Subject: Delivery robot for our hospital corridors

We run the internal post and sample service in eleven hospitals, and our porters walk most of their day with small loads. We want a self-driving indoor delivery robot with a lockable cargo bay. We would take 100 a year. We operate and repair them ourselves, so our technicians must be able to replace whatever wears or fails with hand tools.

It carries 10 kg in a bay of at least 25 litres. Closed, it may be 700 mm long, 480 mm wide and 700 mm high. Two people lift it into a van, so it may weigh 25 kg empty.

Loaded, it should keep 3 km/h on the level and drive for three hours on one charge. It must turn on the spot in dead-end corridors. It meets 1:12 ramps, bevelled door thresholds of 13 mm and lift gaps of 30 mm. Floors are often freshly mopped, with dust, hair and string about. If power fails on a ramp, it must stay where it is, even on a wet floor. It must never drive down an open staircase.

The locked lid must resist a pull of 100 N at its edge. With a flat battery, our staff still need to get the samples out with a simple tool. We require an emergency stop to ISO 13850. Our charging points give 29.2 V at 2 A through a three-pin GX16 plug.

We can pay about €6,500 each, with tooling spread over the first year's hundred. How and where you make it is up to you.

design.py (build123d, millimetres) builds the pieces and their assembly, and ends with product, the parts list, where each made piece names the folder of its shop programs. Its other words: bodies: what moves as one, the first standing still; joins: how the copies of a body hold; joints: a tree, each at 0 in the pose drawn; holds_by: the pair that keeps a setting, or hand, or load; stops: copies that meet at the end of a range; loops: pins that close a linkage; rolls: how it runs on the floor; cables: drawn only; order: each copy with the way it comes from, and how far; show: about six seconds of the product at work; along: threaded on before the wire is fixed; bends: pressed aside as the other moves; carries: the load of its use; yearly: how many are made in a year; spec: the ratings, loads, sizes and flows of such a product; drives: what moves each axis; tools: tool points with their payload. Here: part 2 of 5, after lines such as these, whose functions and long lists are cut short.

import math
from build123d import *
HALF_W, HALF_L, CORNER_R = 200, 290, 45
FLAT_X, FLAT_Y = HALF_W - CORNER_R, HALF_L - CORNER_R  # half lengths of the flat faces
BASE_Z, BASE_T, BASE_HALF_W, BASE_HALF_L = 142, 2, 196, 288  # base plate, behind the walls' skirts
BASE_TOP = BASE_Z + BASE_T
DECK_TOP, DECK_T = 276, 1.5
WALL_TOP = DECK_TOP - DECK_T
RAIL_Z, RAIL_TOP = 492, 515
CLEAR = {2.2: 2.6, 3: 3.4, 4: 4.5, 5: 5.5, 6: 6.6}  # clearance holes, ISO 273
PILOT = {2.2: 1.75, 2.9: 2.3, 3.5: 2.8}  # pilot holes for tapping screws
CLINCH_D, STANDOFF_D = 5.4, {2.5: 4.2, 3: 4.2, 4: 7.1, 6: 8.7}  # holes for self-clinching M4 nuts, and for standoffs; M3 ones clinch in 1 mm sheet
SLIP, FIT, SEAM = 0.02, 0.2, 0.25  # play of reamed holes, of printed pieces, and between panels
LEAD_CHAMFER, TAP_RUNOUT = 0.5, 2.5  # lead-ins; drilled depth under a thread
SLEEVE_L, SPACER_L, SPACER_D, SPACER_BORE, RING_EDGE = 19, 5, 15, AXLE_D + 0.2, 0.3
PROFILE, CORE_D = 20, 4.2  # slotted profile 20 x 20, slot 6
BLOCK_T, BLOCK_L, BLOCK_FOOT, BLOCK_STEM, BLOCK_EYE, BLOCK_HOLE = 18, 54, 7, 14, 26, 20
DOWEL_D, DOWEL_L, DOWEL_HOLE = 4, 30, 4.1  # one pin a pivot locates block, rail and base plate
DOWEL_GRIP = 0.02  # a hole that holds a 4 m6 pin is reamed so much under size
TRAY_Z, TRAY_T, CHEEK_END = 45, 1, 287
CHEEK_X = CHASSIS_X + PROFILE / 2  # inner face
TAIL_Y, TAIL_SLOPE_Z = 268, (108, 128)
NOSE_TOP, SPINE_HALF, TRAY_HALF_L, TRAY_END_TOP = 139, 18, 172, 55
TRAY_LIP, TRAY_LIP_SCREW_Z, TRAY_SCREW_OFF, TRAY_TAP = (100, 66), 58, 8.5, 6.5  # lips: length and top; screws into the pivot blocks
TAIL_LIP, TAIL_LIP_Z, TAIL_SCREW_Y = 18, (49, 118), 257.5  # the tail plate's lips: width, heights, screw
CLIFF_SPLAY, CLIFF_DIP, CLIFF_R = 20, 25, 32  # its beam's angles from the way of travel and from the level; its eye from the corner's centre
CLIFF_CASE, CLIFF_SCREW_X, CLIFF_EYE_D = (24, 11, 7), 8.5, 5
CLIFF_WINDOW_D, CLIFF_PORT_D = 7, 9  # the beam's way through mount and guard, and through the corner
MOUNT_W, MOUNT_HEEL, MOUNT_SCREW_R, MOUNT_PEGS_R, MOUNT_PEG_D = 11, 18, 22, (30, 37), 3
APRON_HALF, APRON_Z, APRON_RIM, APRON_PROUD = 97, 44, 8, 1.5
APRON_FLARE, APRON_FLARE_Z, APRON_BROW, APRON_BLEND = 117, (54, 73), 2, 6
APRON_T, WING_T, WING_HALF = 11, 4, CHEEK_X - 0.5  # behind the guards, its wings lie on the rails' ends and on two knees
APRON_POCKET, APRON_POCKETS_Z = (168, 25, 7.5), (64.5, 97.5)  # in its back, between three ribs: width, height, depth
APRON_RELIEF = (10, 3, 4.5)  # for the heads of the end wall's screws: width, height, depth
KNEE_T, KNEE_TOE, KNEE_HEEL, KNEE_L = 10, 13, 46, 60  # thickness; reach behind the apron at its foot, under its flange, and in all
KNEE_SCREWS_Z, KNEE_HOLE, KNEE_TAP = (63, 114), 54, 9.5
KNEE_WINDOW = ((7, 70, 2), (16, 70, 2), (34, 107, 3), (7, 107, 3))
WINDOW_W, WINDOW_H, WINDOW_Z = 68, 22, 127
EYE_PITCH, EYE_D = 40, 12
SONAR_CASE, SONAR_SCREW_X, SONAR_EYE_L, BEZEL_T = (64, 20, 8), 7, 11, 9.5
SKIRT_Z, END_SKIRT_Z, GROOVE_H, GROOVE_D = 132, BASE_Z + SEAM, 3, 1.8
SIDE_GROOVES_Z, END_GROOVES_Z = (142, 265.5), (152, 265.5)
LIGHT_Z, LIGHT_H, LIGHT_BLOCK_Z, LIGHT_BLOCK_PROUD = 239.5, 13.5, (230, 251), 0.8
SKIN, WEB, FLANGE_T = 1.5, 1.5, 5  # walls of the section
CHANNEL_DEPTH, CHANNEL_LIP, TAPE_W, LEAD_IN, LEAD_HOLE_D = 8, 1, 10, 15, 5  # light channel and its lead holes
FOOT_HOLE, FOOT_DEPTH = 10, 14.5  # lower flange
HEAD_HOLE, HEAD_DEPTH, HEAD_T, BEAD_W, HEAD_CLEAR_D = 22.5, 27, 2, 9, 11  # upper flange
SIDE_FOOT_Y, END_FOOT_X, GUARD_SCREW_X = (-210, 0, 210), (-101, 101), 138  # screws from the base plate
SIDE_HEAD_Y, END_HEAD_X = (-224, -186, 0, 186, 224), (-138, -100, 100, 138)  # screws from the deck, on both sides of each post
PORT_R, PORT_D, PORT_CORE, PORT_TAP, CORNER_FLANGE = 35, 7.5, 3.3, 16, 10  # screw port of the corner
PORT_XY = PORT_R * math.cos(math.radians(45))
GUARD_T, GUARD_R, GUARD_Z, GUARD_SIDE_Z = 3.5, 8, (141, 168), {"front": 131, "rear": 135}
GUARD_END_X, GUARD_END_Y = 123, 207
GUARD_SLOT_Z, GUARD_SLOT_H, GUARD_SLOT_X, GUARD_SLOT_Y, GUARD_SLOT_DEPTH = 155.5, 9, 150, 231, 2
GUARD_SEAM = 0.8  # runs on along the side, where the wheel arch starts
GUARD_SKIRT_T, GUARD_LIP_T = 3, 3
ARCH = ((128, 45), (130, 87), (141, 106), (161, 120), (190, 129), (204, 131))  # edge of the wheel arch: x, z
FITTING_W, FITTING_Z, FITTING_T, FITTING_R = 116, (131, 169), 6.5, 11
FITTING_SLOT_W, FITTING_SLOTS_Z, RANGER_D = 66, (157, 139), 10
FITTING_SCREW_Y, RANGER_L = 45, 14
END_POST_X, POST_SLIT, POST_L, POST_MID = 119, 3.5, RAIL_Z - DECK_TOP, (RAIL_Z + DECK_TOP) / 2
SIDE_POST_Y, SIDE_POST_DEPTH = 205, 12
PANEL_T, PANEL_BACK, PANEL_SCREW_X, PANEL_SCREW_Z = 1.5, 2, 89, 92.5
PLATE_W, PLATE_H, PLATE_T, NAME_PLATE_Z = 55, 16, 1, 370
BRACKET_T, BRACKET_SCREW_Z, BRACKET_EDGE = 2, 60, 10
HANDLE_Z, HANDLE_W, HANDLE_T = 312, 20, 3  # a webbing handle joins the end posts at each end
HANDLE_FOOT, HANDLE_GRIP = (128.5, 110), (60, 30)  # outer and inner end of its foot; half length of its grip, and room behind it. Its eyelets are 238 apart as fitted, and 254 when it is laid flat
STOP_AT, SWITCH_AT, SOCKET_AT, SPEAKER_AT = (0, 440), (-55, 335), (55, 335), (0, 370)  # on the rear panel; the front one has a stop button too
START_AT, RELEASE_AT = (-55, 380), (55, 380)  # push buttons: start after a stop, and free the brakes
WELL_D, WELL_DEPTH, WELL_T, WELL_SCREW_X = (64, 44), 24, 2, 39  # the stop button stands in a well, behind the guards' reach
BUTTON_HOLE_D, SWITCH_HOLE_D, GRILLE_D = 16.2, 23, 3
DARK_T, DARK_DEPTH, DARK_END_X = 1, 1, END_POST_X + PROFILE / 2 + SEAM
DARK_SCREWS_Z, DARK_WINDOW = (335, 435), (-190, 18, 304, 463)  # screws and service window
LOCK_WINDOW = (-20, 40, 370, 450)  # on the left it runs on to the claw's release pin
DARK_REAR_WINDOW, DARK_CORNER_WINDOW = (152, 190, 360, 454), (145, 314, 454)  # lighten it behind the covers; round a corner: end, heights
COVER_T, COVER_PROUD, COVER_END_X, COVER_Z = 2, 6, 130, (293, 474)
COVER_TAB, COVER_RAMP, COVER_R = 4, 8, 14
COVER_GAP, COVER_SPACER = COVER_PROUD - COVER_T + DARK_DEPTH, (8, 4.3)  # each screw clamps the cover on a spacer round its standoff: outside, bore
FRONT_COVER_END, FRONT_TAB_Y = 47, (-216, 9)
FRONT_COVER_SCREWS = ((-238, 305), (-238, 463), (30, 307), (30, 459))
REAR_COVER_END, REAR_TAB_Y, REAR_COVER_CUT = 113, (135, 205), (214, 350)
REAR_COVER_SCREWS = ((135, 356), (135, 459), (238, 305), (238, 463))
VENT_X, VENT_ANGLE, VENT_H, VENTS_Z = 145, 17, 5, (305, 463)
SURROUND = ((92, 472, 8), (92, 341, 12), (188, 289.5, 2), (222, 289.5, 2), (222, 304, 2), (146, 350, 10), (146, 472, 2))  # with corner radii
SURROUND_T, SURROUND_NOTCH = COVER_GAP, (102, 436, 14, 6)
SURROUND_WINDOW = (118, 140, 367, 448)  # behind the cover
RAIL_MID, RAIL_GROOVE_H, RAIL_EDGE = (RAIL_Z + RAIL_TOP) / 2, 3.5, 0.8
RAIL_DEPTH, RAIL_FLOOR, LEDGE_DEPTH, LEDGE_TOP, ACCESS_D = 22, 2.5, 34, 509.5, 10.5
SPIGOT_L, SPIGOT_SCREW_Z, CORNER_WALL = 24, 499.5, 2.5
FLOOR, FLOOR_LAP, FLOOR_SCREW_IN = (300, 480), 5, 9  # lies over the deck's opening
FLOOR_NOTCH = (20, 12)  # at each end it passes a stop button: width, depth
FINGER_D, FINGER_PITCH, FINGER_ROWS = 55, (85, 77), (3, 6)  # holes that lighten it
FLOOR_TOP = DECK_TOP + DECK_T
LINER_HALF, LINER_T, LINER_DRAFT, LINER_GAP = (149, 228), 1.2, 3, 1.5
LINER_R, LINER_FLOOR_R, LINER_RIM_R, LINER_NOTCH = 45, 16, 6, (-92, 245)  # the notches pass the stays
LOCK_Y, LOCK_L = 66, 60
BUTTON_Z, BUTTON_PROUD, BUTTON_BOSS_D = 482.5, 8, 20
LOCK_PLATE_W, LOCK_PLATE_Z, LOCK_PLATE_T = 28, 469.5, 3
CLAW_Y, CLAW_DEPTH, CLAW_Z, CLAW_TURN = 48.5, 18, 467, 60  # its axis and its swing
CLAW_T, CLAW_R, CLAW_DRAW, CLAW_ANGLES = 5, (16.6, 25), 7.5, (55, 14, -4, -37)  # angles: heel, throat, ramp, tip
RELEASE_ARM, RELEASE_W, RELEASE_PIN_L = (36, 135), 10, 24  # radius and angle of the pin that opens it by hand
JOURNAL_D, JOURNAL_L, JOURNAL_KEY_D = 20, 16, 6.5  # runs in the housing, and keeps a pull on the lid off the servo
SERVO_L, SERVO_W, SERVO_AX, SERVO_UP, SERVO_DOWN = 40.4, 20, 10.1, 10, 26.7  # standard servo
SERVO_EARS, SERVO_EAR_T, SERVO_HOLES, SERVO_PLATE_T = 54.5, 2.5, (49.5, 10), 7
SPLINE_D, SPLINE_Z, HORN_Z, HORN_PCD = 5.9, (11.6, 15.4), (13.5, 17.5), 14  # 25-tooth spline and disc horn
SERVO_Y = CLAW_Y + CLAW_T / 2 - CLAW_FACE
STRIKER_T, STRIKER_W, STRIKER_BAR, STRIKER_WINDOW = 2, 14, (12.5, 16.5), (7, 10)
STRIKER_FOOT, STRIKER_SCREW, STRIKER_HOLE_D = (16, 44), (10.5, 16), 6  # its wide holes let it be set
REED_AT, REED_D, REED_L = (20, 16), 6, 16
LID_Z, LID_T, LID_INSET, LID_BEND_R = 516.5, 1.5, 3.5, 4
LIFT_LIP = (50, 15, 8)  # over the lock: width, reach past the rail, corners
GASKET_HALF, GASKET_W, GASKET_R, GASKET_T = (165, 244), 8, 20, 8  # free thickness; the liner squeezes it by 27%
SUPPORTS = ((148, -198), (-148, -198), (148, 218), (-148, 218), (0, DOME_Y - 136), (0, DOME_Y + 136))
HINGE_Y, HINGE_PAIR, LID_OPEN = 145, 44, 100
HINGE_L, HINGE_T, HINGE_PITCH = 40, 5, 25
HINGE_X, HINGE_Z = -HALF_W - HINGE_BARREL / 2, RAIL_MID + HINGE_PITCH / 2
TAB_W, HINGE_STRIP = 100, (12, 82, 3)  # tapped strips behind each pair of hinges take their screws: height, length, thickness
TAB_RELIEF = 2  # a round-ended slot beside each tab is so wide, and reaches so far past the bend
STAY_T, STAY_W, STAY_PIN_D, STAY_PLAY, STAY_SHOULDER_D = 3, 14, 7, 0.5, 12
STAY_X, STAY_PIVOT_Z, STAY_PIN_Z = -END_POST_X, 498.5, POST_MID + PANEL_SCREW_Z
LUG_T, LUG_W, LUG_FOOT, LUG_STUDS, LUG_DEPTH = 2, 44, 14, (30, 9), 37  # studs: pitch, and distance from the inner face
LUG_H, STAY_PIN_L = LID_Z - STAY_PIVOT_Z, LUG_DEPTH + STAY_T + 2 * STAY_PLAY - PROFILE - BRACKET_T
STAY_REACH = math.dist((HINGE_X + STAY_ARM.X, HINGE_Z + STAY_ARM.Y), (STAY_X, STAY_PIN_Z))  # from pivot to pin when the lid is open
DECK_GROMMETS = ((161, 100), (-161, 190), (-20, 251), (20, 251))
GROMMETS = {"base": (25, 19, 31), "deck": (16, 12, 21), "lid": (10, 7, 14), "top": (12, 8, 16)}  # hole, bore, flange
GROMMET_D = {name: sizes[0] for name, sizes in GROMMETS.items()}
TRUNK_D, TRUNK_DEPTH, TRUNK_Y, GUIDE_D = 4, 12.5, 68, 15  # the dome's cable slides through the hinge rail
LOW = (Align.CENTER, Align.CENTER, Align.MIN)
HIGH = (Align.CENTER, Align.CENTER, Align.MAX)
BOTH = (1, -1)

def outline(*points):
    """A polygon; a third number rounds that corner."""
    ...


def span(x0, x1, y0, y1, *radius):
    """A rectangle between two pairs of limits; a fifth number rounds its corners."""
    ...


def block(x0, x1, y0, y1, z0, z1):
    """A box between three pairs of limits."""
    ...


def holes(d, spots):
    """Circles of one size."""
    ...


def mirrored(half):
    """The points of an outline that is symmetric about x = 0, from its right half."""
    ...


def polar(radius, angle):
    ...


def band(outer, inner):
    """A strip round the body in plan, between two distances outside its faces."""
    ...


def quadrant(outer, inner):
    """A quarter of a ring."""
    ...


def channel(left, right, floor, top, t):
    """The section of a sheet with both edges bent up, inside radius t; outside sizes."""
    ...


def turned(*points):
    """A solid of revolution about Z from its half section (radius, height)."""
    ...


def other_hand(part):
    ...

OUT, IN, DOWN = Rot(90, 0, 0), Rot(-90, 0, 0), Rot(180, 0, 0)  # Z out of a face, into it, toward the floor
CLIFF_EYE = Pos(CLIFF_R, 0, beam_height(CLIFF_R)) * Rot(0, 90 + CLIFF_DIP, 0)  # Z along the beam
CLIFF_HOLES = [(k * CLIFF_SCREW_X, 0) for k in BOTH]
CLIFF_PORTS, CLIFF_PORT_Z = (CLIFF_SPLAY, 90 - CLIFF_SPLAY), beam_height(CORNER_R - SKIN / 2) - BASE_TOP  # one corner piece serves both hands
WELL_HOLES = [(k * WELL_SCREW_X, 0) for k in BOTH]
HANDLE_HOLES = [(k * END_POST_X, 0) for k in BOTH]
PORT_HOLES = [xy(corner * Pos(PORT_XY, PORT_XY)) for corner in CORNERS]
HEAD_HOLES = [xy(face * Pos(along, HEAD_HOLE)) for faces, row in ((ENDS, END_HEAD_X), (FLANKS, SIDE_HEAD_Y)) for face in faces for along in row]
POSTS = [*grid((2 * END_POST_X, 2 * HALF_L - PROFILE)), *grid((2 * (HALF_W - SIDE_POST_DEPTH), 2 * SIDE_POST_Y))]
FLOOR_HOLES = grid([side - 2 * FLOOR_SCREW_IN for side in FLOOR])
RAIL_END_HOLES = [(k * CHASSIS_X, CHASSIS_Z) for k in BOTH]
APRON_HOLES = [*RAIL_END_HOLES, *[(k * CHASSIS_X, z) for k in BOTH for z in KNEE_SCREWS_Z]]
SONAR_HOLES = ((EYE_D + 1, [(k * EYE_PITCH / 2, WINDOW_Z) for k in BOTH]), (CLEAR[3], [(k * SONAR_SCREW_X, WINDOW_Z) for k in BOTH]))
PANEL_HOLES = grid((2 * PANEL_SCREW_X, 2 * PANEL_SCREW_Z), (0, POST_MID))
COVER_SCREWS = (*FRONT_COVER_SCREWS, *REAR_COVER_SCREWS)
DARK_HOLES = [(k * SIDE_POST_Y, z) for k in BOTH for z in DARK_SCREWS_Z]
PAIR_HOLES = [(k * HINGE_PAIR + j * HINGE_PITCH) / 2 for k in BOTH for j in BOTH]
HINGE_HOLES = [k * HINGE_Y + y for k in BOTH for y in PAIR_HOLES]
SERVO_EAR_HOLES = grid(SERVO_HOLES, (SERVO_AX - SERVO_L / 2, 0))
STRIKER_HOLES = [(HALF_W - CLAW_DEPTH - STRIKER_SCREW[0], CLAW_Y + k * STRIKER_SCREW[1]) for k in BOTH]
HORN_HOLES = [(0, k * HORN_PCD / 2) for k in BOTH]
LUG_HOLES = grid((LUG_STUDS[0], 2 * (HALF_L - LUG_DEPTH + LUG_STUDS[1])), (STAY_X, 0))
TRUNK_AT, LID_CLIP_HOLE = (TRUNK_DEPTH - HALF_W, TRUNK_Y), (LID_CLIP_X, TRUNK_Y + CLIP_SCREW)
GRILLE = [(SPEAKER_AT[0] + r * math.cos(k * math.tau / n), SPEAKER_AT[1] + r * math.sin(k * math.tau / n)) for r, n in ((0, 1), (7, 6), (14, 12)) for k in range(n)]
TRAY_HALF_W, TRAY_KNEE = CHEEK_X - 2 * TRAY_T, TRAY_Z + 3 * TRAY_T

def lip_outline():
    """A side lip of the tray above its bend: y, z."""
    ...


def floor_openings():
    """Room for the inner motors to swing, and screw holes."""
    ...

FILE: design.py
def make_belly_tray():
    """A cover under the cables that carries nothing; it comes off downward, and bares the motors' plugs."""
    with BuildPart() as tray:
        with BuildSketch(Plane.YZ):
            add(channel(-TRAY_HALF_L, TRAY_HALF_L, TRAY_Z, TRAY_END_TOP, TRAY_T))
        extrude(amount=TRAY_HALF_W, both=True)
        with BuildSketch(Plane.XZ):
            add(channel(-CHEEK_X, CHEEK_X, TRAY_Z, TRAY_KNEE, TRAY_T))
        extrude(amount=TRAY_LIP[0] / 2, both=True)
        extrude(floor_openings(), amount=TRAY_KNEE, dir=(0, 0, 1), mode=Mode.SUBTRACT)
        with BuildSketch(Plane.YZ.offset(CHEEK_X - TRAY_T), Plane.YZ.offset(-CHEEK_X)):
            add(lip_outline())
        extrude(amount=TRAY_T)
    return tray.part


def tail_outline():
    """The tail plate between its bends, with the holes of its sonar: x, z."""
    with BuildSketch() as shape:
        add(outline(*mirrored([(TRAY_HALF_W, TRAY_Z + 2 * TRAY_T), (TRAY_HALF_W, BASE_Z - 0.5, 2)])))
        for d, spots in ((CLEAR[5], RAIL_END_HOLES), *SONAR_HOLES):
            add(holes(d, spots), mode=Mode.SUBTRACT)
    return shape.sketch


def tail_lip():
    """A side lip beyond its bend: z, and the distance from the plate's outer face."""
    (low, top), knee = TAIL_LIP_Z, -2 * TRAY_T
    with BuildSketch() as shape:
        add(outline((low, knee), (low, -TAIL_LIP, 2), (top, -TAIL_LIP, 2), (top, knee)))
        add(holes(CLINCH_D, [(TRAY_LIP_SCREW_Z, TAIL_SCREW_Y - TAIL_Y)]), mode=Mode.SUBTRACT)
    return shape.sketch


def make_tail_plate():
    """Screwed to the rails' ends, and by its side lips to the cheeks. Z = 0 is its outer face and Y the height above the floor."""
    t, (low, top) = TRAY_T, TAIL_LIP_Z
    with BuildPart() as plate:
        extrude(tail_outline(), amount=t, dir=(0, 0, -1))
        with BuildSketch(Plane.XZ.offset(-top)):
            for k, turn in ((1, 0), (-1, 90)):
                with Locations(Pos(k * TRAY_HALF_W, -2 * t) * Rot(0, 0, turn)):
                    add(quadrant(2 * t, t))
        extrude(amount=top - low)
        with BuildSketch(Plane.YZ.offset(CHEEK_X - t), Plane.YZ.offset(-CHEEK_X)):
            add(tail_lip())
        extrude(amount=t)
        with BuildSketch(Plane.YZ):  # bottom lip
            with Locations(Pos(TRAY_Z + 2 * t, -2 * t) * Rot(0, 0, 90)):
                add(quadrant(2 * t, t))
            add(span(TRAY_Z, TRAY_Z + t, -TAIL_LIP, -2 * t))
        extrude(amount=TRAY_HALF_W, both=True)
    return plate.part


def apron_edge(inset=0, over=0):
    """The apron's right edge, from the bottom up, or a line so far inside it."""
    drop = inset * math.tan(math.radians(22.5))
    return [(APRON_FLARE - inset, APRON_Z - over), (APRON_FLARE - inset, APRON_FLARE_Z[0] - drop, 3.2), (APRON_HALF - inset, APRON_FLARE_Z[1] - drop, 6), (APRON_HALF - inset, BASE_Z + over)]


def apron_brow(gap=0):
    """At the top the rim blends outward, over the guard's skirt; or a line so far outside it."""
    end, under = GUARD_END_X - 2 * FIT + gap, BASE_Z - APRON_BROW - gap
    return [(APRON_HALF + gap, under, APRON_BLEND - gap), (end, under), (end, BASE_Z)]


def apron_field():
    return outline(*mirrored(apron_edge(APRON_RIM, 10)))


def apron_outline():
    return outline(*mirrored([*apron_edge()[:-1], *apron_brow()]))


def apron_back():
    return outline(*mirrored([(WING_HALF, APRON_Z, 8), (WING_HALF, BASE_Z, 2)]))


def apron_window():
    return span(-WINDOW_W / 2, WINDOW_W / 2, WINDOW_Z - WINDOW_H / 2, WINDOW_Z + WINDOW_H / 2, 3)


def apron_pockets():
    with BuildSketch() as shape:
        with Locations(*[(0, z) for z in APRON_POCKETS_Z]):
            RectangleRounded(*APRON_POCKET[:2], 9)
    return shape.sketch


def apron_reliefs():
    with BuildSketch() as shape:
        with Locations(*[(x, BASE_Z) for x in END_FOOT_X]):
            RectangleRounded(APRON_RELIEF[0], 2 * APRON_RELIEF[1], 2.7)
    return shape.sketch


def make_apron():
    """Drawn lying on its back: Y is the height above the floor."""
    with BuildPart() as apron:
        with BuildSketch():
            add(apron_outline())
        extrude(amount=APRON_T)
        with BuildSketch():
            add(apron_back())
        extrude(amount=WING_T)
        for shape, depth in ((apron_field(), APRON_PROUD), (apron_window(), APRON_T - TRAY_T)):
            with BuildSketch(Plane.XY.offset(APRON_T)):
                add(shape)
            extrude(amount=-depth, mode=Mode.SUBTRACT)
        for shape, depth in ((apron_pockets(), APRON_POCKET[2]), (apron_reliefs(), APRON_RELIEF[2])):
            extrude(shape, amount=depth, mode=Mode.SUBTRACT)
        for d, spots in ((CLEAR[5], APRON_HOLES), *SONAR_HOLES):
            extrude(holes(d, spots), amount=APRON_T, mode=Mode.SUBTRACT)
    return apron.part


def knee_outline():
    """X runs back from the apron, Y is the height above the floor."""
    low, top = TRAY_Z + TRAY_T, BASE_Z - PROFILE
    with BuildSketch() as shape:
        add(outline((0, low), (KNEE_TOE, low, 3), (KNEE_HEEL, top - BLOCK_FOOT, 2), (KNEE_L, top - BLOCK_FOOT, 1), (KNEE_L, top), (0, top)))
        add(outline(*KNEE_WINDOW), mode=Mode.SUBTRACT)
    return shape.sketch


def make_apron_knee():
    """Takes a knock on the apron's lower half up into a chassis rail."""
    with BuildPart() as knee:
        extrude(knee_outline(), amount=KNEE_T, dir=(0, 0, 1))
        with Locations(*[Pos(0, z, KNEE_T / 2) * Rot(0, 90, 0) for z in KNEE_SCREWS_Z]):
            Cylinder(2.5, KNEE_TAP, align=LOW, mode=Mode.SUBTRACT)  # M5
            Cylinder(2.1, KNEE_TAP + 1.5, align=LOW, mode=Mode.SUBTRACT)
        with Locations(Pos(KNEE_HOLE, BASE_Z - PROFILE, KNEE_T / 2) * OUT):
            Hole(CLEAR[5] / 2)
    return knee.part


def make_sensor_bezel():
    with BuildPart() as bezel:
        with BuildSketch():
            RectangleRounded(WINDOW_W - 2 * FIT, WINDOW_H - 2 * FIT, 3)
        extrude(amount=BEZEL_T)
        chamfer(bezel.faces().sort_by(Axis.Z)[-1].edges(), 0.6)
        with GridLocations(EYE_PITCH, 0, 2, 1):
            Hole(EYE_D / 2 + FIT)
        with GridLocations(2 * SONAR_SCREW_X, 0, 2, 1):
            Cylinder(PILOT[2.9] / 2, BEZEL_T - 1.5, align=LOW, mode=Mode.SUBTRACT)
    return bezel.part


# ---------------------------------------------------------------- Lower body

def wall_section(bottom, grooves):
    """Depth, height."""
    half = LIGHT_H / 2 + CHANNEL_LIP
    with BuildSketch() as shape:
        add(span(0, SKIN, bottom, WALL_TOP))
        add(span(0, FOOT_DEPTH, BASE_TOP, BASE_TOP + HEAD_T))
        add(span(FOOT_DEPTH - BEAD_W, FOOT_DEPTH, BASE_TOP, BASE_TOP + FLANGE_T))
        add(span(0, HEAD_DEPTH, WALL_TOP - HEAD_T, WALL_TOP))
        add(span(HEAD_DEPTH - BEAD_W, HEAD_DEPTH, WALL_TOP - FLANGE_T, WALL_TOP))
        add(span(0, CHANNEL_DEPTH + WEB, LIGHT_Z - half - WEB, LIGHT_Z + half + WEB))
        add(span(SKIN, CHANNEL_DEPTH, LIGHT_Z - half, LIGHT_Z + half), mode=Mode.SUBTRACT)
        add(span(0, SKIN, LIGHT_Z - LIGHT_H / 2, LIGHT_Z + LIGHT_H / 2), mode=Mode.SUBTRACT)
        for z in grooves:
            add(span(0, GROOVE_D + WEB, z - GROOVE_H / 2 - WEB, z + GROOVE_H / 2 + WEB))
            add(span(0, GROOVE_D, z - GROOVE_H / 2, z + GROOVE_H / 2), mode=Mode.SUBTRACT)
    return shape.sketch


def wall_holes(side):
    """Holes of a lower wall: (place, direction, diameter, length, tapped)."""
    half, feet, heads, post = (FLAT_Y, SIDE_FOOT_Y, SIDE_HEAD_Y, (SIDE_POST_Y, SIDE_POST_DEPTH)) if side else \
        (FLAT_X, (*END_FOOT_X, GUARD_SCREW_X, -GUARD_SCREW_X), END_HEAD_X, (END_POST_X, PROFILE / 2))
    found = [((x, FOOT_HOLE, BASE_TOP), (0, 0, 1), 4, FLANGE_T, True) for x in feet]
    found += [((x, HEAD_HOLE, WALL_TOP), (0, 0, -1), 4, FLANGE_T, True) for x in heads]
    found += [((k * post[0], post[1], WALL_TOP), (0, 0, -1), HEAD_CLEAR_D, HEAD_T, False) for k in BOTH]
    found += [((k * (half - LEAD_IN), CHANNEL_DEPTH, LIGHT_Z), (0, 1, 0), LEAD_HOLE_D, WEB, False) for k in BOTH]
    if side:
        found += [((x, 0, FITTING_SLOTS_Z[0]), (0, 1, 0), d, SKIN, False) for x, d in ((0, RANGER_D + 0.5), (FITTING_SCREW_Y, CLEAR[2.2]), (-FITTING_SCREW_Y, CLEAR[2.2]))]
    return found


def drilled_profile(section, ends, drillings=()):
    with BuildPart() as bar:
        with BuildSketch(Plane.YZ.offset(ends[0])):
            add(section)
        extrude(amount=ends[1] - ends[0])
        for place, way, d, length, _ in drillings:
            with Locations(Location(Plane(place, z_dir=way))):
                Cylinder(d / 2, length, align=LOW, mode=Mode.SUBTRACT)
    return bar.part


def make_side_wall():
    return drilled_profile(wall_section(SKIRT_Z, SIDE_GROOVES_Z), (-FLAT_Y, FLAT_Y), wall_holes(True))


def make_end_wall():
    return drilled_profile(wall_section(END_SKIRT_Z, END_GROOVES_Z), (-FLAT_X, FLAT_X), wall_holes(False))


def diffuser_section():
    face, foot = LIGHT_H / 2 - FIT, LIGHT_H / 2 + CHANNEL_LIP - FIT
    with BuildSketch() as shape:
        add(span(0, SKIN + FIT, LIGHT_Z - face, LIGHT_Z + face))
        add(span(SKIN + FIT, CHANNEL_DEPTH, LIGHT_Z - foot, LIGHT_Z + foot))
        add(span(WEB, CHANNEL_DEPTH, LIGHT_Z - face + 1.2, LIGHT_Z + face - 1.2), mode=Mode.SUBTRACT)
    return shape.sketch


def make_side_diffuser():
    return drilled_profile(diffuser_section(), (FIT - FLAT_Y, FLAT_Y - FIT))


def make_end_diffuser():
    return drilled_profile(diffuser_section(), (FIT - FLAT_X, FLAT_X - FIT))


def corner_section():
    with BuildSketch() as shape:
        add(span(CORNER_R - CORNER_FLANGE, CORNER_R, 0, SKIN))
        add(span(0, SKIN, CORNER_R - CORNER_FLANGE, CORNER_R))
        add(span(PORT_R, CORNER_R, -SKIN / 2, SKIN / 2), rotation=45)
        add(quadrant(CORNER_R, 0), mode=Mode.INTERSECT)
        add(quadrant(CORNER_R, CORNER_R - SKIN))
        with Locations((PORT_XY, PORT_XY)):
            Circle(PORT_D / 2)
            Circle(PORT_CORE / 2, mode=Mode.SUBTRACT)
    return shape.sketch


def make_lower_corner():
    length = LIGHT_BLOCK_Z[0] - BASE_TOP
    with BuildPart() as corner:
        extrude(corner_section(), amount=length)
        with Locations((PORT_XY, PORT_XY, 0), (PORT_XY, PORT_XY, length - PORT_TAP)):
            Cylinder(2, PORT_TAP, align=LOW, mode=Mode.SUBTRACT)  # M4
        with Locations(*[Rot(0, 0, angle) * Pos(CORNER_R, 0, CLIFF_PORT_Z) * Rot(0, 90, 0) for angle in CLIFF_PORTS]):
            Cylinder(CLIFF_PORT_D / 2, 4 * SKIN, mode=Mode.SUBTRACT)  # behind the guard
    return corner.part


def make_sensor_mount():
    """Two pegs in the base plate and its slanted back aim a drop sensor."""
    front = CORNER_R - SKIN - 1
    low, top = ((CLIFF_EYE * Pos(k * CLIFF_CASE[0] / 2, 0)).position for k in BOTH)
    with BuildPart() as mount:
        with BuildSketch(Plane.XZ):
            add(outline((MOUNT_HEEL, BASE_TOP), (front, BASE_TOP), (front, top.Z, 1), (top.X, top.Z), (low.X, low.Z), (MOUNT_HEEL, low.Z, 1)))
        extrude(amount=MOUNT_W / 2, both=True)
        with Locations(*[(r, 0, BASE_TOP) for r in MOUNT_PEGS_R]):
            Cylinder(MOUNT_PEG_D / 2, BASE_T - FIT, align=HIGH)
        chamfer(mount.edges().group_by(Axis.Z)[0], RING_EDGE)
        with Locations((MOUNT_SCREW_R, 0, BASE_TOP)):
            Hole(PILOT[2.9] / 2)
        with Locations(CLIFF_EYE):
            Cylinder(CLIFF_WINDOW_D / 2, CORNER_R, align=LOW, mode=Mode.SUBTRACT)
            with Locations(*CLIFF_HOLES):
                Cylinder(PILOT[2.2] / 2, CORNER_R - CLIFF_R, align=LOW, mode=Mode.SUBTRACT)
    return mount.part


def make_upper_corner():
    with BuildPart() as corner:
        extrude(corner_section(), amount=WALL_TOP - LIGHT_BLOCK_Z[1])
        with Locations((PORT_XY, PORT_XY)):
            Hole(CLEAR[4] / 2)
    return corner.part


def make_light_block():
    height, inner = LIGHT_BLOCK_Z[1] - LIGHT_BLOCK_Z[0], PORT_R - PORT_D / 2 - 1
    with BuildPart() as part:
        extrude(quadrant(CORNER_R + LIGHT_BLOCK_PROUD, inner), amount=height)
        with BuildSketch(Plane.XY.offset(2.5)):  # hollow behind, beside the screw's column
            add(quadrant(CORNER_R - 2, 0))
            add(span(2.5, CORNER_R, 2.5, CORNER_R), mode=Mode.INTERSECT)
            add(span(0, CORNER_R, -4.5, 4.5), rotation=45, mode=Mode.SUBTRACT)
        extrude(amount=height - 5, mode=Mode.SUBTRACT)
        with Locations((PORT_XY, PORT_XY)):
            Hole(CLEAR[4] / 2)
    return part.part


def guard(arch):
    """A bumper round a bottom corner; the front ones run down into the wheel arch."""
    r, (low, top), hem = CORNER_R + FIT, GUARD_Z, GUARD_SIDE_Z["front" if arch else "rear"]
    skirt = (CORNER_R + 0.5 - GUARD_SKIRT_T, CORNER_R + 0.5)
    end, side, slot = GUARD_END_X - FLAT_X, GUARD_END_Y - FLAT_Y, GUARD_SLOT_H / 2
    with BuildPart() as apron_side:  # the skirt under the base plate
        with BuildSketch():
            add(quadrant(skirt[1], skirt[0]))
            add(span(APRON_HALF - FLAT_X, 0, *skirt))
        extrude(amount=BASE_Z)
        with BuildSketch(Plane.XZ):
            with Locations((-FLAT_X, 0)):
                if arch:
                    with BuildSketch(mode=Mode.PRIVATE) as edge:
                        with BuildLine():
                            Spline(*ARCH)
                            Polyline(ARCH[-1], (ARCH[-1][0], BASE_Z), (APRON_HALF, BASE_Z), (APRON_HALF, ARCH[0][1]), ARCH[0])
                        make_face()
                        add(outline(*mirrored([*[(x + 2 * FIT, z + 2 * FIT, *blend) for x, z, *blend in apron_edge()[:-1]], *apron_brow(2 * FIT)])), mode=Mode.SUBTRACT)
                    add(edge.sketch)
                else:
                    add(outline((GUARD_END_X, BASE_Z), (GUARD_END_X, hem, GUARD_R / 2), (ARCH[-1][0], hem), (ARCH[-1][0], BASE_Z)))
        extrude(amount=-2 * CORNER_R, mode=Mode.INTERSECT)
    with BuildPart() as part:
        with BuildSketch(Plane.XZ):
            add(outline((r, low), (r + GUARD_T, low), (r + GUARD_T, top), (r, top)))
            add(span(r + GUARD_T - GUARD_SLOT_DEPTH, r + GUARD_T, GUARD_SLOT_Z - slot, GUARD_SLOT_Z + slot), mode=Mode.SUBTRACT)
        revolve(axis=Axis.Z, revolution_arc=90)
        with BuildSketch(Plane.XZ.offset(-r - GUARD_T)):
            add(outline((end, low), (0, low), (0, top), (end, top, GUARD_R)))
        extrude(amount=GUARD_T)
        with BuildSketch(Plane.YZ.offset(r)):
            add(outline((side, hem), (0, hem), (0, top), (side, top, GUARD_R)))
        extrude(amount=GUARD_T)
        for plane, tip in ((Plane.YZ.offset(r + GUARD_T - GUARD_SLOT_DEPTH), GUARD_SLOT_Y - FLAT_Y), (Plane.XZ.offset(-r - GUARD_T), GUARD_SLOT_X - FLAT_X)):
            with BuildSketch(plane):
                add(outline((tip, GUARD_SLOT_Z - slot, 3), (0, GUARD_SLOT_Z - slot), (0, GUARD_SLOT_Z + slot), (tip, GUARD_SLOT_Z + slot, 3)))
            extrude(amount=GUARD_SLOT_DEPTH, mode=Mode.SUBTRACT)
        if arch:
            add(block(r + GUARD_T - GUARD_SEAM, r + GUARD_T, side, 0, low - GUARD_SEAM, low), mode=Mode.SUBTRACT)
        with Locations(Rot(0, 0, 90 - CLIFF_SPLAY) * CLIFF_EYE):
            Cylinder(CLIFF_WINDOW_D / 2, CORNER_R, align=LOW, mode=Mode.SUBTRACT)  # the drop sensor's window in the slot's floor
        add(apron_side.part)
        with BuildSketch(Plane.XY.offset(BASE_Z)):  # lip that is screwed to the base plate
            add(quadrant(CORNER_R - 1, PORT_R - 7))
            add(span(CHEEK_X + TRAY_T + 1 - FLAT_X, 0, PORT_R - 7, CORNER_R - 1))
            add(holes(CLEAR[4], [(PORT_XY, PORT_XY), (GUARD_SCREW_X - FLAT_X, CORNER_R - FOOT_HOLE)]), mode=Mode.SUBTRACT)
        extrude(amount=-GUARD_LIP_T)
    return part.part


def make_front_guard_right():
    return guard(True)


def make_front_guard_left():
    return other_hand(guard(True))


def make_rear_guard_left():
    return guard(False)


def make_rear_guard_right():
    return other_hand(guard(False))


def make_side_fitting():
    """Drawn lying on its back: Y is the height above the floor."""
    with BuildPart() as fitting:
        with BuildSketch():
            add(outline(*mirrored([(FITTING_W / 2, FITTING_Z[0], 2), (FITTING_W / 2, FITTING_Z[1], FITTING_R)])))
        extrude(amount=FITTING_T)
        chamfer(fitting.faces().sort_by(Axis.Z)[-1].edges(), 1)
        with BuildSketch(Plane.XY.offset(FITTING_T)):
            with Locations(*[(0, z) for z in FITTING_SLOTS_Z]):
                RectangleRounded(FITTING_SLOT_W, RANGER_D + 1, 3)
        extrude(amount=-FITTING_T / 2, mode=Mode.SUBTRACT)
        with Locations((0, FITTING_SLOTS_Z[0])):
            Hole(RANGER_D / 2 + 0.05)
            with GridLocations(2 * FITTING_SCREW_Y, 0, 2, 1):
                Cylinder(PILOT[2.2] / 2, FITTING_T - 1, align=LOW, mode=Mode.SUBTRACT)
    return fitting.part


# ---------------------------------------------------------------- Cargo box

def make_deck():
    with BuildPart() as deck:
        with BuildSketch():
            RectangleRounded(2 * HALF_W, 2 * HALF_L, CORNER_R)
            RectangleRounded(*[side - 2 * FLOOR_LAP for side in FLOOR], CORNER_R, mode=Mode.SUBTRACT)
            for d, spots in ((CLEAR[4], (*HEAD_HOLES, *PORT_HOLES)), (CLEAR[5], POSTS), (CLINCH_D, FLOOR_HOLES), (GROMMET_D["deck"], DECK_GROMMETS)):
                add(holes(d, spots), mode=Mode.SUBTRACT)
        extrude(amount=DECK_T)
    return deck.part


def make_cargo_floor():
    """Lifts out by its holes, and bares battery, fuses and boards."""
    with BuildPart() as floor:
        with BuildSketch():
            RectangleRounded(*FLOOR, FLOOR_SCREW_IN)
            with GridLocations(*FINGER_PITCH, *FINGER_ROWS):
                Circle(FINGER_D / 2, mode=Mode.SUBTRACT)
            with GridLocations(0, FLOOR[1], 1, 2):
                RectangleRounded(FLOOR_NOTCH[0], 2 * FLOOR_NOTCH[1], 3, mode=Mode.SUBTRACT)
            add(holes(CLEAR[4], FLOOR_HOLES), mode=Mode.SUBTRACT)
        extrude(amount=DECK_T)
    return floor.part

def dark_wall_openings(left):
    """y, z."""
    with BuildSketch() as shape:
        add(holes(STANDOFF_D[3], COVER_SCREWS))
        add(holes(CLEAR[4], DARK_HOLES))
        for window in (DARK_WINDOW, DARK_REAR_WINDOW):
            add(span(*window, 15))
        if left:
            add(span(*LOCK_WINDOW, 5))
            with Locations((LOCK_Y, RAIL_Z)):
                RectangleRounded(LOCK_PLATE_W + 1, 2 * (RAIL_Z - LOCK_PLATE_Z) + 1, 3)
    return shape.sketch


def dark_wall(left):
    with BuildPart() as wall:
        with BuildSketch(Plane.XY.offset(DECK_TOP + SEAM)):
            add(band(-DARK_DEPTH, -DARK_DEPTH - DARK_T))
            add(span(DARK_END_X, HALF_W, -HALF_L, HALF_L), mode=Mode.INTERSECT)
        extrude(amount=POST_L - 2 * SEAM)
        with BuildSketch(Plane.YZ.offset(HALF_W)):
            add(dark_wall_openings(left))
        extrude(amount=-5, mode=Mode.SUBTRACT)
        for k in BOTH:
            add(block(DARK_CORNER_WINDOW[0], HALF_W, k * FLAT_Y, k * HALF_L, *DARK_CORNER_WINDOW[1:]), mode=Mode.SUBTRACT)
    return wall.part


def make_dark_wall_left():
    return dark_wall(True)


def make_dark_wall_right():
    return other_hand(dark_wall(False))


def cover_outline(front, reach):
    """A cover from the side, with its screw holes, out to y = -reach (front) or reach (rear) at the wrapped end: y, z."""
    (low, top), tab, ramp = COVER_Z, COVER_TAB, COVER_RAMP
    a, b = FRONT_TAB_Y if front else REAR_TAB_Y
    crest = [(b + ramp, top), (b, top + tab), (a, top + tab), (a - ramp, top)]
    with BuildSketch() as shape:
        if front:
            add(outline((-reach, low), *[(y, low + top - z) for y, z in reversed(crest)], (FRONT_COVER_END, low, COVER_R), (FRONT_COVER_END, top, COVER_R), *crest, (-reach, top)))
        else:
            add(outline((REAR_COVER_CUT[0], low, 10), (reach, low), (reach, top), *crest, (REAR_COVER_END, top, COVER_R - 2), (REAR_COVER_END, REAR_COVER_CUT[1], 10)))
        add(holes(CLEAR[3], FRONT_COVER_SCREWS if front else REAR_COVER_SCREWS), mode=Mode.SUBTRACT)
    return shape.sketch


def cover(front):
    k = -1 if front else 1
    with BuildPart() as part:
        with BuildSketch(Plane.XY.offset(DECK_TOP)):
            add(band(COVER_PROUD, COVER_PROUD - COVER_T))
        extrude(amount=POST_L)
        with BuildSketch(Plane.YZ.offset(COVER_END_X)):
            add(cover_outline(front, HALF_L + 2 * COVER_PROUD))
        extrude(amount=HALF_W, mode=Mode.INTERSECT)
        for z in VENTS_Z:  # a slot that runs from the end face into the bend
            last = Pos(FLAT_X, k * FLAT_Y, z) * Rot(0, 0, -k * VENT_ANGLE) * Rot(-k * 90, 0, 0)
            with Locations(last, Pos(VENT_X, k * FLAT_Y, z) * Rot(-k * 90, 0, 0)):
                Cylinder(VENT_H / 2, 2 * CORNER_R, align=LOW, mode=Mode.SUBTRACT)
            with BuildSketch(Plane.XY.offset(z)):
                far = 2 * CORNER_R
                add(outline((VENT_X, k * FLAT_Y), (FLAT_X, k * FLAT_Y), (FLAT_X + far * math.tan(math.radians(VENT_ANGLE)), k * (FLAT_Y + far)), (VENT_X, k * (FLAT_Y + far))))
            extrude(amount=VENT_H / 2, both=True, mode=Mode.SUBTRACT)
    return part.part


def make_front_cover_left():
    return cover(True)


def make_front_cover_right():
    return other_hand(cover(True))


def make_rear_cover_left():
    return cover(False)


def make_rear_cover_right():
    return other_hand(cover(False))


def make_surround():
    with BuildPart() as part:
        with BuildSketch():
            add(outline(*SURROUND))
            add(holes(COVER_SPACER[0] + 2 * FIT, REAR_COVER_SCREWS[:2]), mode=Mode.SUBTRACT)
            with Locations(SURROUND_NOTCH[:2]):
                SlotOverall(*SURROUND_NOTCH[2:], mode=Mode.SUBTRACT)
            add(span(*SURROUND_WINDOW, 5), mode=Mode.SUBTRACT)
        extrude(amount=SURROUND_T)
    return part.part


def end_panel(rear):
    with BuildPart() as panel:
        with BuildSketch():
            with Locations((0, POST_MID)):
                RectangleRounded(2 * (END_POST_X - SEAM) - PROFILE, POST_L - 2 * SEAM, 1)
            add(holes(CLEAR[6], PANEL_HOLES), mode=Mode.SUBTRACT)
            add(holes(WELL_D[0], [STOP_AT]), mode=Mode.SUBTRACT)  # the stop button's well
            add(holes(CLEAR[3], [(STOP_AT[0] + x, STOP_AT[1]) for x, _ in WELL_HOLES]), mode=Mode.SUBTRACT)
            if rear:  # switches, charging socket and the speaker's grille
                for d, spots in ((BUTTON_HOLE_D, [SOCKET_AT, START_AT, RELEASE_AT]),
                                 (SWITCH_HOLE_D, [SWITCH_AT]), (GRILLE_D, GRILLE)):
                    add(holes(d, spots), mode=Mode.SUBTRACT)
        extrude(amount=PANEL_T)
    return panel.part


def make_front_panel():
    return end_panel(False)


def make_rear_panel():
    return end_panel(True)


def make_stop_well():
    """Hangs behind an end panel; Z = 0 is the panel's face."""
    (mouth, floor), bore, t = (d / 2 for d in WELL_D), BUTTON_HOLE_D / 2, WELL_T
    with BuildPart() as well:
        add(turned((mouth, -PANEL_T), (mouth + 2 * t, -PANEL_T), (mouth + 2 * t, -PANEL_T - t), (mouth + t - 0.5, -PANEL_T - t), (floor + t - 0.5, -WELL_DEPTH - t, 3),
                   (bore, -WELL_DEPTH - t), (bore, -WELL_DEPTH), (floor, -WELL_DEPTH, 2)))
        with Locations(*[(x, y, -PANEL_T) for x, y in WELL_HOLES]):
            Cylinder(5, 10, align=HIGH)
            Cylinder(PILOT[2.9] / 2, 10, align=HIGH, mode=Mode.SUBTRACT)
    return well.part


def make_lift_handle():
    """Webbing, drawn as it stands out from the end posts; Z = 0 is their face."""
    (end, foot), (grip, room), t = HANDLE_FOOT, HANDLE_GRIP, HANDLE_T
    shift = t * math.tan(math.atan2(room, foot - grip) / 2)
    with BuildPart() as handle:
        with BuildSketch(Plane.XZ):
            add(outline(*mirrored([(grip, room, 10), (foot, 0, 10), (end, 0), (end, t), (foot + shift, t, 10), (grip + shift, room + t, 10)])))
        extrude(amount=HANDLE_W / 2, both=True)
        with Locations(*HANDLE_HOLES):
            Hole(CLEAR[4] / 2)
    return handle.part


def make_name_plate():
    with BuildPart() as plate:
        with BuildSketch():
            RectangleRounded(PLATE_W, PLATE_H, 1.5)
        extrude(amount=PLATE_T)
    return plate.part


def make_panel_bracket():
    """Lies on the back of an end post, and reaches behind the panel at top and bottom."""
    e, reach = BRACKET_EDGE, END_POST_X - PANEL_SCREW_X
    half = [(e, PANEL_SCREW_Z + e, 3), (-reach - e, PANEL_SCREW_Z + e, 6), (-reach - e, PANEL_SCREW_Z - e, 6), (-e, BRACKET_SCREW_Z - e, 10)]
    with BuildPart() as bracket:
        with BuildSketch():
            add(outline(*half, *[(p[0], -p[1], p[2]) for p in reversed(half)]))
            add(holes(CLEAR[4], [(0, k * z) for k in BOTH for z in (BRACKET_SCREW_Z, PANEL_SCREW_Z)]), mode=Mode.SUBTRACT)  # the outer holes take a stay's pin
            add(holes(STANDOFF_D[6], [(-reach, k * PANEL_SCREW_Z) for k in BOTH]), mode=Mode.SUBTRACT)
            add(holes(CLINCH_D, [(0, k * (POST_MID - HANDLE_Z)) for k in BOTH]), mode=Mode.SUBTRACT)  # the lower one takes a lifting handle's nut
        extrude(amount=BRACKET_T)
    return bracket.part


def rail_section():
    with BuildSketch() as shape:
        add(span(0, RAIL_DEPTH, RAIL_Z, RAIL_TOP, RAIL_EDGE))
        add(span(WEB, RAIL_DEPTH - WEB, RAIL_Z + RAIL_FLOOR, RAIL_TOP - WEB), mode=Mode.SUBTRACT)
        add(span(RAIL_DEPTH, LEDGE_DEPTH, LEDGE_TOP - WEB, LEDGE_TOP))
        add(span(0, GROOVE_D + WEB, RAIL_MID - RAIL_GROOVE_H / 2 - WEB, RAIL_MID + RAIL_GROOVE_H / 2 + WEB))
        add(span(0, GROOVE_D, RAIL_MID - RAIL_GROOVE_H / 2, RAIL_MID + RAIL_GROOVE_H / 2), mode=Mode.SUBTRACT)
    return shape.sketch


# Each top rail: its ends, the posts under it, their depth, and the hinges' screws.
RAILS = {"end": ((-FLAT_X, FLAT_X), (-END_POST_X, END_POST_X), PROFILE / 2, ()),
         "hinge": ((-FLAT_Y, FLAT_Y), (-SIDE_POST_Y, SIDE_POST_Y), SIDE_POST_DEPTH, HINGE_HOLES),
         "long": ((-FLAT_Y, LOCK_Y - LOCK_L / 2), (-SIDE_POST_Y,), SIDE_POST_DEPTH, ()),
         "short": ((LOCK_Y + LOCK_L / 2, FLAT_Y), (SIDE_POST_Y,), SIDE_POST_DEPTH, ())}


def spigot_screws(kind):
    return RAILS[kind][0][0] + SPIGOT_L / 2, RAILS[kind][0][1] - SPIGOT_L / 2


def rail_holes(kind):
    _, posts, depth, hinges = RAILS[kind]
    found = [((x, depth, RAIL_TOP), (0, 0, -1), ACCESS_D, WEB, False) for x in posts]
    found += [((x, depth, RAIL_Z), (0, 0, 1), CLEAR[5], RAIL_FLOOR, False) for x in posts]
    found += [((x, RAIL_DEPTH, SPIGOT_SCREW_Z), (0, -1, 0), 4, WEB, False) for x in spigot_screws(kind)]
    if kind == "hinge":
        found += [((-TRUNK_Y, TRUNK_DEPTH, z), (0, 0, way), GUIDE_D, wall, False) for z, way, wall in ((RAIL_TOP, -1, WEB), (RAIL_Z, 1, RAIL_FLOOR))]
    return found + [((x, 0, RAIL_MID), (0, 1, 0), CLEAR[4], GROOVE_D + WEB, False) for x in hinges]


def top_rail(kind):
    return drilled_profile(rail_section(), RAILS[kind][0], rail_holes(kind))


def make_end_rail():
    return top_rail("end")


def make_hinge_rail():
    return top_rail("hinge")


def make_long_lock_rail():
    return top_rail("long")


def make_short_lock_rail():
    return top_rail("short")


def spigot(way):
    """A plug for the hollow of a top rail, from X = 0 along +X or -X."""
    with BuildPart() as part:
        add(block(0, way * SPIGOT_L, GROOVE_D + WEB + FIT, RAIL_DEPTH - WEB - FIT, RAIL_Z + RAIL_FLOOR + FIT, RAIL_TOP - WEB - FIT))
        chamfer(part.faces().sort_by(Axis.X)[-1 if way > 0 else 0].edges(), 1)
        with Locations(Pos(way * SPIGOT_L / 2, RAIL_DEPTH, SPIGOT_SCREW_Z) * OUT):
            Cylinder(PILOT[3.5] / 2, 15, align=LOW, mode=Mode.SUBTRACT)
    return part.part


def make_top_corner():
    notch = CORNER_R - RAIL_DEPTH
    with BuildPart() as corner:
        with BuildSketch(Plane.XY.offset(RAIL_Z)):
            add(quadrant(CORNER_R, notch))
        extrude(amount=RAIL_TOP - RAIL_Z)
        with BuildSketch(Plane.XY.offset(RAIL_Z)):  # hollow from below
            add(quadrant(CORNER_R - CORNER_WALL, notch + CORNER_WALL))
            add(span(CORNER_WALL, CORNER_R, CORNER_WALL, CORNER_R), mode=Mode.INTERSECT)
        extrude(amount=RAIL_TOP - RAIL_Z - CORNER_WALL, mode=Mode.SUBTRACT)
        with BuildSketch(Plane.XY.offset(LEDGE_TOP - WEB)):  # ledge for the liner
            add(quadrant(notch, CORNER_R - LEDGE_DEPTH))
        extrude(amount=WEB)
        add(Pos(CORNER_R, 0) * Rot(0, 0, 90) * spigot(-1))
        add(Pos(0, CORNER_R) * Rot(0, 0, 180) * spigot(1))
    return corner.part


def make_cable_guide():
    """A bush through the hinge rail with both mouths rounded."""
    r, bore, top = GUIDE_D / 2 - FIT, GROMMETS["lid"][1] / 2, RAIL_TOP - RAIL_Z - 1
    with BuildPart() as guide:
        add(turned((bore, -2, 3), (r + 2, -2), (r + 2, 0), (r, 0), (r, top), (bore, top, 2.5)))
    return guide.part


def liner_flange(spare=0):
    x, y = (half - RAIL_DEPTH - LINER_GAP + spare for half in (HALF_W, HALF_L))
    a, b = LINER_NOTCH[0] - spare, LINER_NOTCH[1] + spare
    half = [(x, y, CORNER_R - RAIL_DEPTH - LINER_GAP), (a, y, 5), (a, b, 5), (-x, b, 5)]
    return outline(*half, *[(p[0], -p[1], p[2]) for p in reversed(half)])


def liner_form(inset):
    """The liner's outside (inset 0) or its inside, as a solid that ends in the flange."""
    top = LEDGE_TOP + inset
    depth = top - FLOOR_TOP - inset
    with BuildPart() as form:
        with BuildSketch(Plane.XY.offset(top)):
            RectangleRounded(2 * (LINER_HALF[0] - inset), 2 * (LINER_HALF[1] - inset), LINER_R - inset)
        extrude(amount=-depth, taper=LINER_DRAFT)
        fillet(form.faces().sort_by(Axis.Z)[0].edges(), LINER_FLOOR_R - inset)
        with BuildSketch(Plane.XY.offset(top)):
            add(liner_flange(10 * inset))
        extrude(amount=LINER_T + 10 * inset)
        fillet([e for e in form.edges() if abs(e.center().Z - top) < 0.01 and abs(e.center().X) <= LINER_HALF[0] + 0.1 and abs(e.center().Y) <= LINER_HALF[1] + 0.1], LINER_RIM_R + inset)
    return form.part


def make_liner():
    """Drawn with an even wall; the formed sheet is thicker at the floor and thinner at the sides"""
    with BuildPart() as liner:
        add(liner_form(0))
        add(liner_form(LINER_T), mode=Mode.SUBTRACT)
    return liner.part


# ---------------------------------------------------------------- Lock

def make_lock_housing():
    half, claw, under = LOCK_L / 2, CLAW_Y - LOCK_Y, RAIL_Z - 2 * FIT
    servo, window, cradle = SERVO_Y - LOCK_Y, SERVO_W / 2 + 0.25, (2.5, LEDGE_DEPTH - 1)
    ears, plate, end = servo + SERVO_EAR_T, servo + SERVO_EAR_T + SERVO_PLATE_T, claw - CLAW_T / 2 - 1.5
    with BuildPart() as housing:
        add(block(-half, half, -1, RAIL_DEPTH, RAIL_Z, RAIL_TOP))
        add(block(-half, half, RAIL_DEPTH, LEDGE_DEPTH, LEDGE_TOP - WEB, LEDGE_TOP))
        for k in BOTH:
            add(Pos(k * half, 0) * spigot(k))
        with BuildSketch(Plane.XZ):
            add(outline(*mirrored([(LOCK_PLATE_W / 2, LOCK_PLATE_Z, 3), (LOCK_PLATE_W / 2, RAIL_Z)])))
        extrude(amount=-LOCK_PLATE_T)
        with Locations(Pos(0, 0, BUTTON_Z) * OUT):
            Cylinder(BUTTON_BOSS_D / 2, BUTTON_PROUD, align=LOW)
            Cylinder(BUTTON_HOLE_D / 2, 2 * BUTTON_PROUD, mode=Mode.SUBTRACT)
            with Locations((0, 0, -LOCK_PLATE_T)):
                Cylinder(11.5, 8, align=HIGH, mode=Mode.SUBTRACT)  # room for the button's nut
        # A cradle under the rail carries the servo's plate and the claw's bearing
        add(block(ears, plate, *cradle, CLAW_Z - SERVO_L, under))
        add(block(plate, end, *cradle, CLAW_Z - JOURNAL_D / 2 - 5, under))
        add(block(FIT - half, end, *cradle, under, LEDGE_TOP - WEB))
        for reach, low in ((plate, CLAW_Z + SERVO_AX - SERVO_L - 0.25), (servo + HORN_Z[1] + 0.5, CLAW_Z - JOURNAL_D)):  # room for the case, and for the horn
            add(block(ears, reach, CLAW_DEPTH - window, CLAW_DEPTH + window, low, CLAW_Z + SERVO_AX + 0.25), mode=Mode.SUBTRACT)
        with Locations(Pos(ears, CLAW_DEPTH, CLAW_Z) * Rot(0, 90, 0)):
            Cylinder(JOURNAL_D / 2 + FIT, end - ears, align=LOW, mode=Mode.SUBTRACT)
            with Locations(*[(-up, across) for up, across in SERVO_EAR_HOLES]):
                Cylinder(PILOT[3.5] / 2, SERVO_PLATE_T + 2, align=LOW, mode=Mode.SUBTRACT)
        add(block(claw - STRIKER_W / 2 - 1.5, claw + STRIKER_W / 2 + 1.5, CLAW_DEPTH - 4, CLAW_DEPTH + 6, CLAW_Z, RAIL_TOP), mode=Mode.SUBTRACT)  # way for the striker
        with Locations(Pos(claw, CLAW_DEPTH, CLAW_Z) * Rot(0, 90, 0)):
            Cylinder(CLAW_R[1] + 1, CLAW_T + 3, mode=Mode.SUBTRACT)  # and for the claw's back
        with Locations((*REED_AT, RAIL_Z)):
            Cylinder(REED_D / 2 + 0.05, RAIL_TOP - RAIL_Z - 1, align=LOW, mode=Mode.SUBTRACT)
    return housing.part


def claw_outline():
    """When it is shut, X points up through the striker's bar. The pointed ramp finds a lid that is ajar and draws it down; behind it the throat is round, so that no pull turns the claw."""
    (heel, throat, ramp, tip), (inner, outer), hub = CLAW_ANGLES, CLAW_R, JOURNAL_D / 2
    back = heel + math.degrees(math.acos(hub / outer))
    with BuildSketch() as shape:
        with BuildLine():
            Line(polar(hub, back), polar(outer, heel))
            CenterArc((0, 0), outer, heel, tip - heel)
            Line(polar(outer, tip), polar(inner + CLAW_DRAW, tip))
            TangentArc(polar(inner, ramp), polar(inner + CLAW_DRAW, tip), tangent=polar(1, ramp - 90))
            CenterArc((0, 0), inner, ramp, throat - ramp)
            TangentArc(polar(inner, throat), polar(hub, throat), tangent=polar(1, throat + 90))
            CenterArc((0, 0), hub, throat, back - throat - 360)
        make_face()
        SlotCenterPoint(polar(RELEASE_ARM[0] / 2, RELEASE_ARM[1]), polar(*RELEASE_ARM), RELEASE_W)
        fillet([v for v in shape.vertices() if abs(math.degrees(math.atan2(v.Y, v.X)) % 360 - RELEASE_ARM[1]) < 45 and math.hypot(v.X, v.Y) < inner], 3.2)
    return shape.sketch


def make_claw():
    with BuildPart() as claw:
        Cylinder(JOURNAL_D / 2, CLAW_T + JOURNAL_L, align=LOW)
        chamfer(claw.edges().sort_by(Axis.Z)[-1], LEAD_CHAMFER)
        extrude(claw_outline(), amount=CLAW_T, dir=(0, 0, 1))
        Hole(JOURNAL_KEY_D / 2)  # takes the head of the horn's screw
        with Locations(*HORN_HOLES):
            Hole(CLEAR[3] / 2)
        with Locations(polar(*RELEASE_ARM)):
            Hole((DOWEL_D - DOWEL_GRIP) / 2)  # reamed
    return claw.part


STRIKER_LOW = CLAW_Z + STRIKER_BAR[0] - LID_Z


def striker_foot():
    with BuildSketch() as shape:
        with Locations((-STRIKER_SCREW[0], 0)):
            RectangleRounded(2 * (STRIKER_FOOT[0] - STRIKER_SCREW[0]), STRIKER_FOOT[1], 3)
        add(span(-STRIKER_FOOT[0], -1.5 * STRIKER_T, -STRIKER_W / 2, STRIKER_W / 2))
        add(holes(STRIKER_HOLE_D, [(-STRIKER_SCREW[0], k * STRIKER_SCREW[1]) for k in BOTH]), mode=Mode.SUBTRACT)
    return shape.sketch


def striker_leg():
    """Below its bend, with the window that the claw passes through: y, height over the lid's underside."""
    low = CLAW_Z + STRIKER_BAR[1] - LID_Z
    with BuildSketch() as shape:
        add(outline(*mirrored([(STRIKER_W / 2, STRIKER_LOW, 3), (STRIKER_W / 2, -2 * STRIKER_T)])))
        add(span(-STRIKER_WINDOW[0] / 2, STRIKER_WINDOW[0] / 2, low, low + STRIKER_WINDOW[1], 0.8), mode=Mode.SUBTRACT)
    return shape.sketch


def make_striker():
    """Hangs from Z = 0; its foot points to -X."""
    t = STRIKER_T
    with BuildPart() as striker:
        extrude(striker_foot(), amount=t, dir=(0, 0, -1))
        with BuildSketch(Plane.XZ):
            with Locations((-1.5 * t, -2 * t)):
                add(quadrant(2 * t, t))
        extrude(amount=STRIKER_W / 2, both=True)
        with BuildSketch(Plane.YZ):
            add(striker_leg())
        extrude(amount=t / 2, both=True)
    return striker.part


# ---------------------------------------------------------------- Lid

TAB_KNEE = LID_BEND_R + LID_T


def lid_outline():
    """The flat of the lid panel, out to where its two hinge tabs bend up."""
    with BuildSketch() as shape:
        RectangleRounded(2 * (HALF_W - LID_INSET), 2 * (HALF_L - LID_INSET), CORNER_R - LID_INSET)
        for k in BOTH:
            with Locations((-HALF_W, k * HINGE_Y)):
                Rectangle(2 * TAB_KNEE, TAB_W + TAB_RELIEF, mode=Mode.SUBTRACT)
                with GridLocations(0, TAB_W + TAB_RELIEF, 1, 2):
                    SlotOverall(2 * (TAB_KNEE + TAB_RELIEF), TAB_RELIEF, mode=Mode.SUBTRACT)
        add(span(0, HALF_W + LIFT_LIP[1], LOCK_Y - LIFT_LIP[0] / 2, LOCK_Y + LIFT_LIP[0] / 2, LIFT_LIP[2]))
        for d, spots in ((CLEAR[4], SUPPORTS), (CLINCH_D, STRIKER_HOLES), (4, (*LUG_HOLES, LID_CLIP_HOLE)), (GROMMET_D["lid"], [TRUNK_AT])):
            add(holes(d, spots), mode=Mode.SUBTRACT)
    return shape.sketch


def tab_outline(y):
    """A hinge tab above its bend: y, height over the lid's underside."""
    top = HINGE_Z + HINGE_L / 2 - LID_Z
    with BuildSketch() as shape:
        with Locations((y, 0)):
            add(outline(*mirrored([(TAB_W / 2, TAB_KNEE), (TAB_W / 2, TAB_KNEE + 5), ((HINGE_PAIR + HINGE_L) / 2 + 2, top, 3)])))
            add(holes(CLEAR[4], [(x, HINGE_Z + HINGE_PITCH / 2 - LID_Z) for x in PAIR_HOLES]), mode=Mode.SUBTRACT)
    return shape.sketch


def make_lid_panel():
    with BuildPart() as lid:
        extrude(lid_outline(), amount=LID_T)
        for y in (HINGE_Y, -HINGE_Y):
            with BuildSketch(Plane.XZ.offset(-y)):
                with Locations(Pos(TAB_KNEE - HALF_W, TAB_KNEE) * Rot(0, 0, 180)):
                    add(quadrant(TAB_KNEE, LID_BEND_R))
            extrude(amount=TAB_W / 2, both=True)
            with BuildSketch(Plane.YZ.offset(-HALF_W)):
                add(tab_outline(y))
            extrude(amount=LID_T)
    return lid.part


def make_hinge_strip():
    """Lies behind the hinge rail's wall or a tab of the lid, which are too thin for a thread."""
    height, length, t = HINGE_STRIP
    with BuildPart() as strip:
        Box(height, length, t, align=LOW)
        with Locations(*[(0, y) for y in PAIR_HOLES]):
            Hole(2)  # M4
    return strip.part


def make_lid_gasket():
    with BuildPart() as gasket:
        with BuildSketch():
            for inset, mode in ((0, Mode.ADD), (GASKET_W, Mode.SUBTRACT)):
                RectangleRounded(*[2 * (half - inset) for half in GASKET_HALF], GASKET_R - inset, mode=mode)
        extrude(amount=GASKET_T)
    return gasket.part


def make_lid_stay():
    """Hangs from its pivot; the slot ends where the open lid stops."""
    eye, start, end = STAY_PIN_D + 2 * FIT, STAY_PIVOT_Z - STAY_PIN_Z - 3, STAY_REACH - FIT
    with BuildPart() as stay:
        with BuildSketch():
            SlotCenterPoint((0, -end / 2), (0, 0), STAY_W)
            SlotCenterPoint((0, -(start + end) / 2), (0, -end), eye, mode=Mode.SUBTRACT)
            Circle((STANDOFF_D[4] + 2 * FIT) / 2, mode=Mode.SUBTRACT)
        extrude(amount=STAY_T)
    return stay.part


def make_stay_pin():
    bore, shoulder = CLEAR[4] / 2, STAY_PIN_L - STAY_T - 2 * STAY_PLAY
    with BuildPart() as pin:
        add(turned((bore, 0), (STAY_SHOULDER_D / 2 - RING_EDGE, 0), (STAY_SHOULDER_D / 2, RING_EDGE), (STAY_SHOULDER_D / 2, shoulder), (STAY_PIN_D / 2, shoulder),
                   (STAY_PIN_D / 2, STAY_PIN_L - RING_EDGE), (STAY_PIN_D / 2 - RING_EDGE, STAY_PIN_L), (bore, STAY_PIN_L)))
    return pin.part


def lug_leg():
    """Below its bend, about the stay's pivot."""
    with BuildSketch() as shape:
        add(outline(*mirrored([(STAY_W / 2, -STAY_W / 2, 6), (LUG_W / 2, LUG_H - 5 * LUG_T), (LUG_W / 2, LUG_H - 2 * LUG_T)])))
        Circle(STANDOFF_D[4] / 2, mode=Mode.SUBTRACT)
    return shape.sketch


def lug_foot():
    """Beyond its bend: x, z."""
    with BuildSketch() as shape:
        add(outline(*mirrored([(LUG_W / 2, 2 * LUG_T), (LUG_W / 2, LUG_FOOT, 3)])))
        add(holes(CLEAR[4], [(k * LUG_STUDS[0] / 2, LUG_STUDS[1]) for k in BOTH]), mode=Mode.SUBTRACT)
    return shape.sketch


def make_stay_lug():
    with BuildPart() as lug:
        extrude(lug_leg(), amount=LUG_T)
        with BuildSketch(Plane.YZ):
            with Locations(Pos(LUG_H - 2 * LUG_T, 2 * LUG_T) * Rot(0, 0, -90)):
                add(quadrant(2 * LUG_T, LUG_T))
        extrude(amount=LUG_W / 2, both=True)
        with BuildSketch(Plane.XZ.offset(-LUG_H)):
            add(lug_foot())
        extrude(amount=LUG_T)
    return lug.part
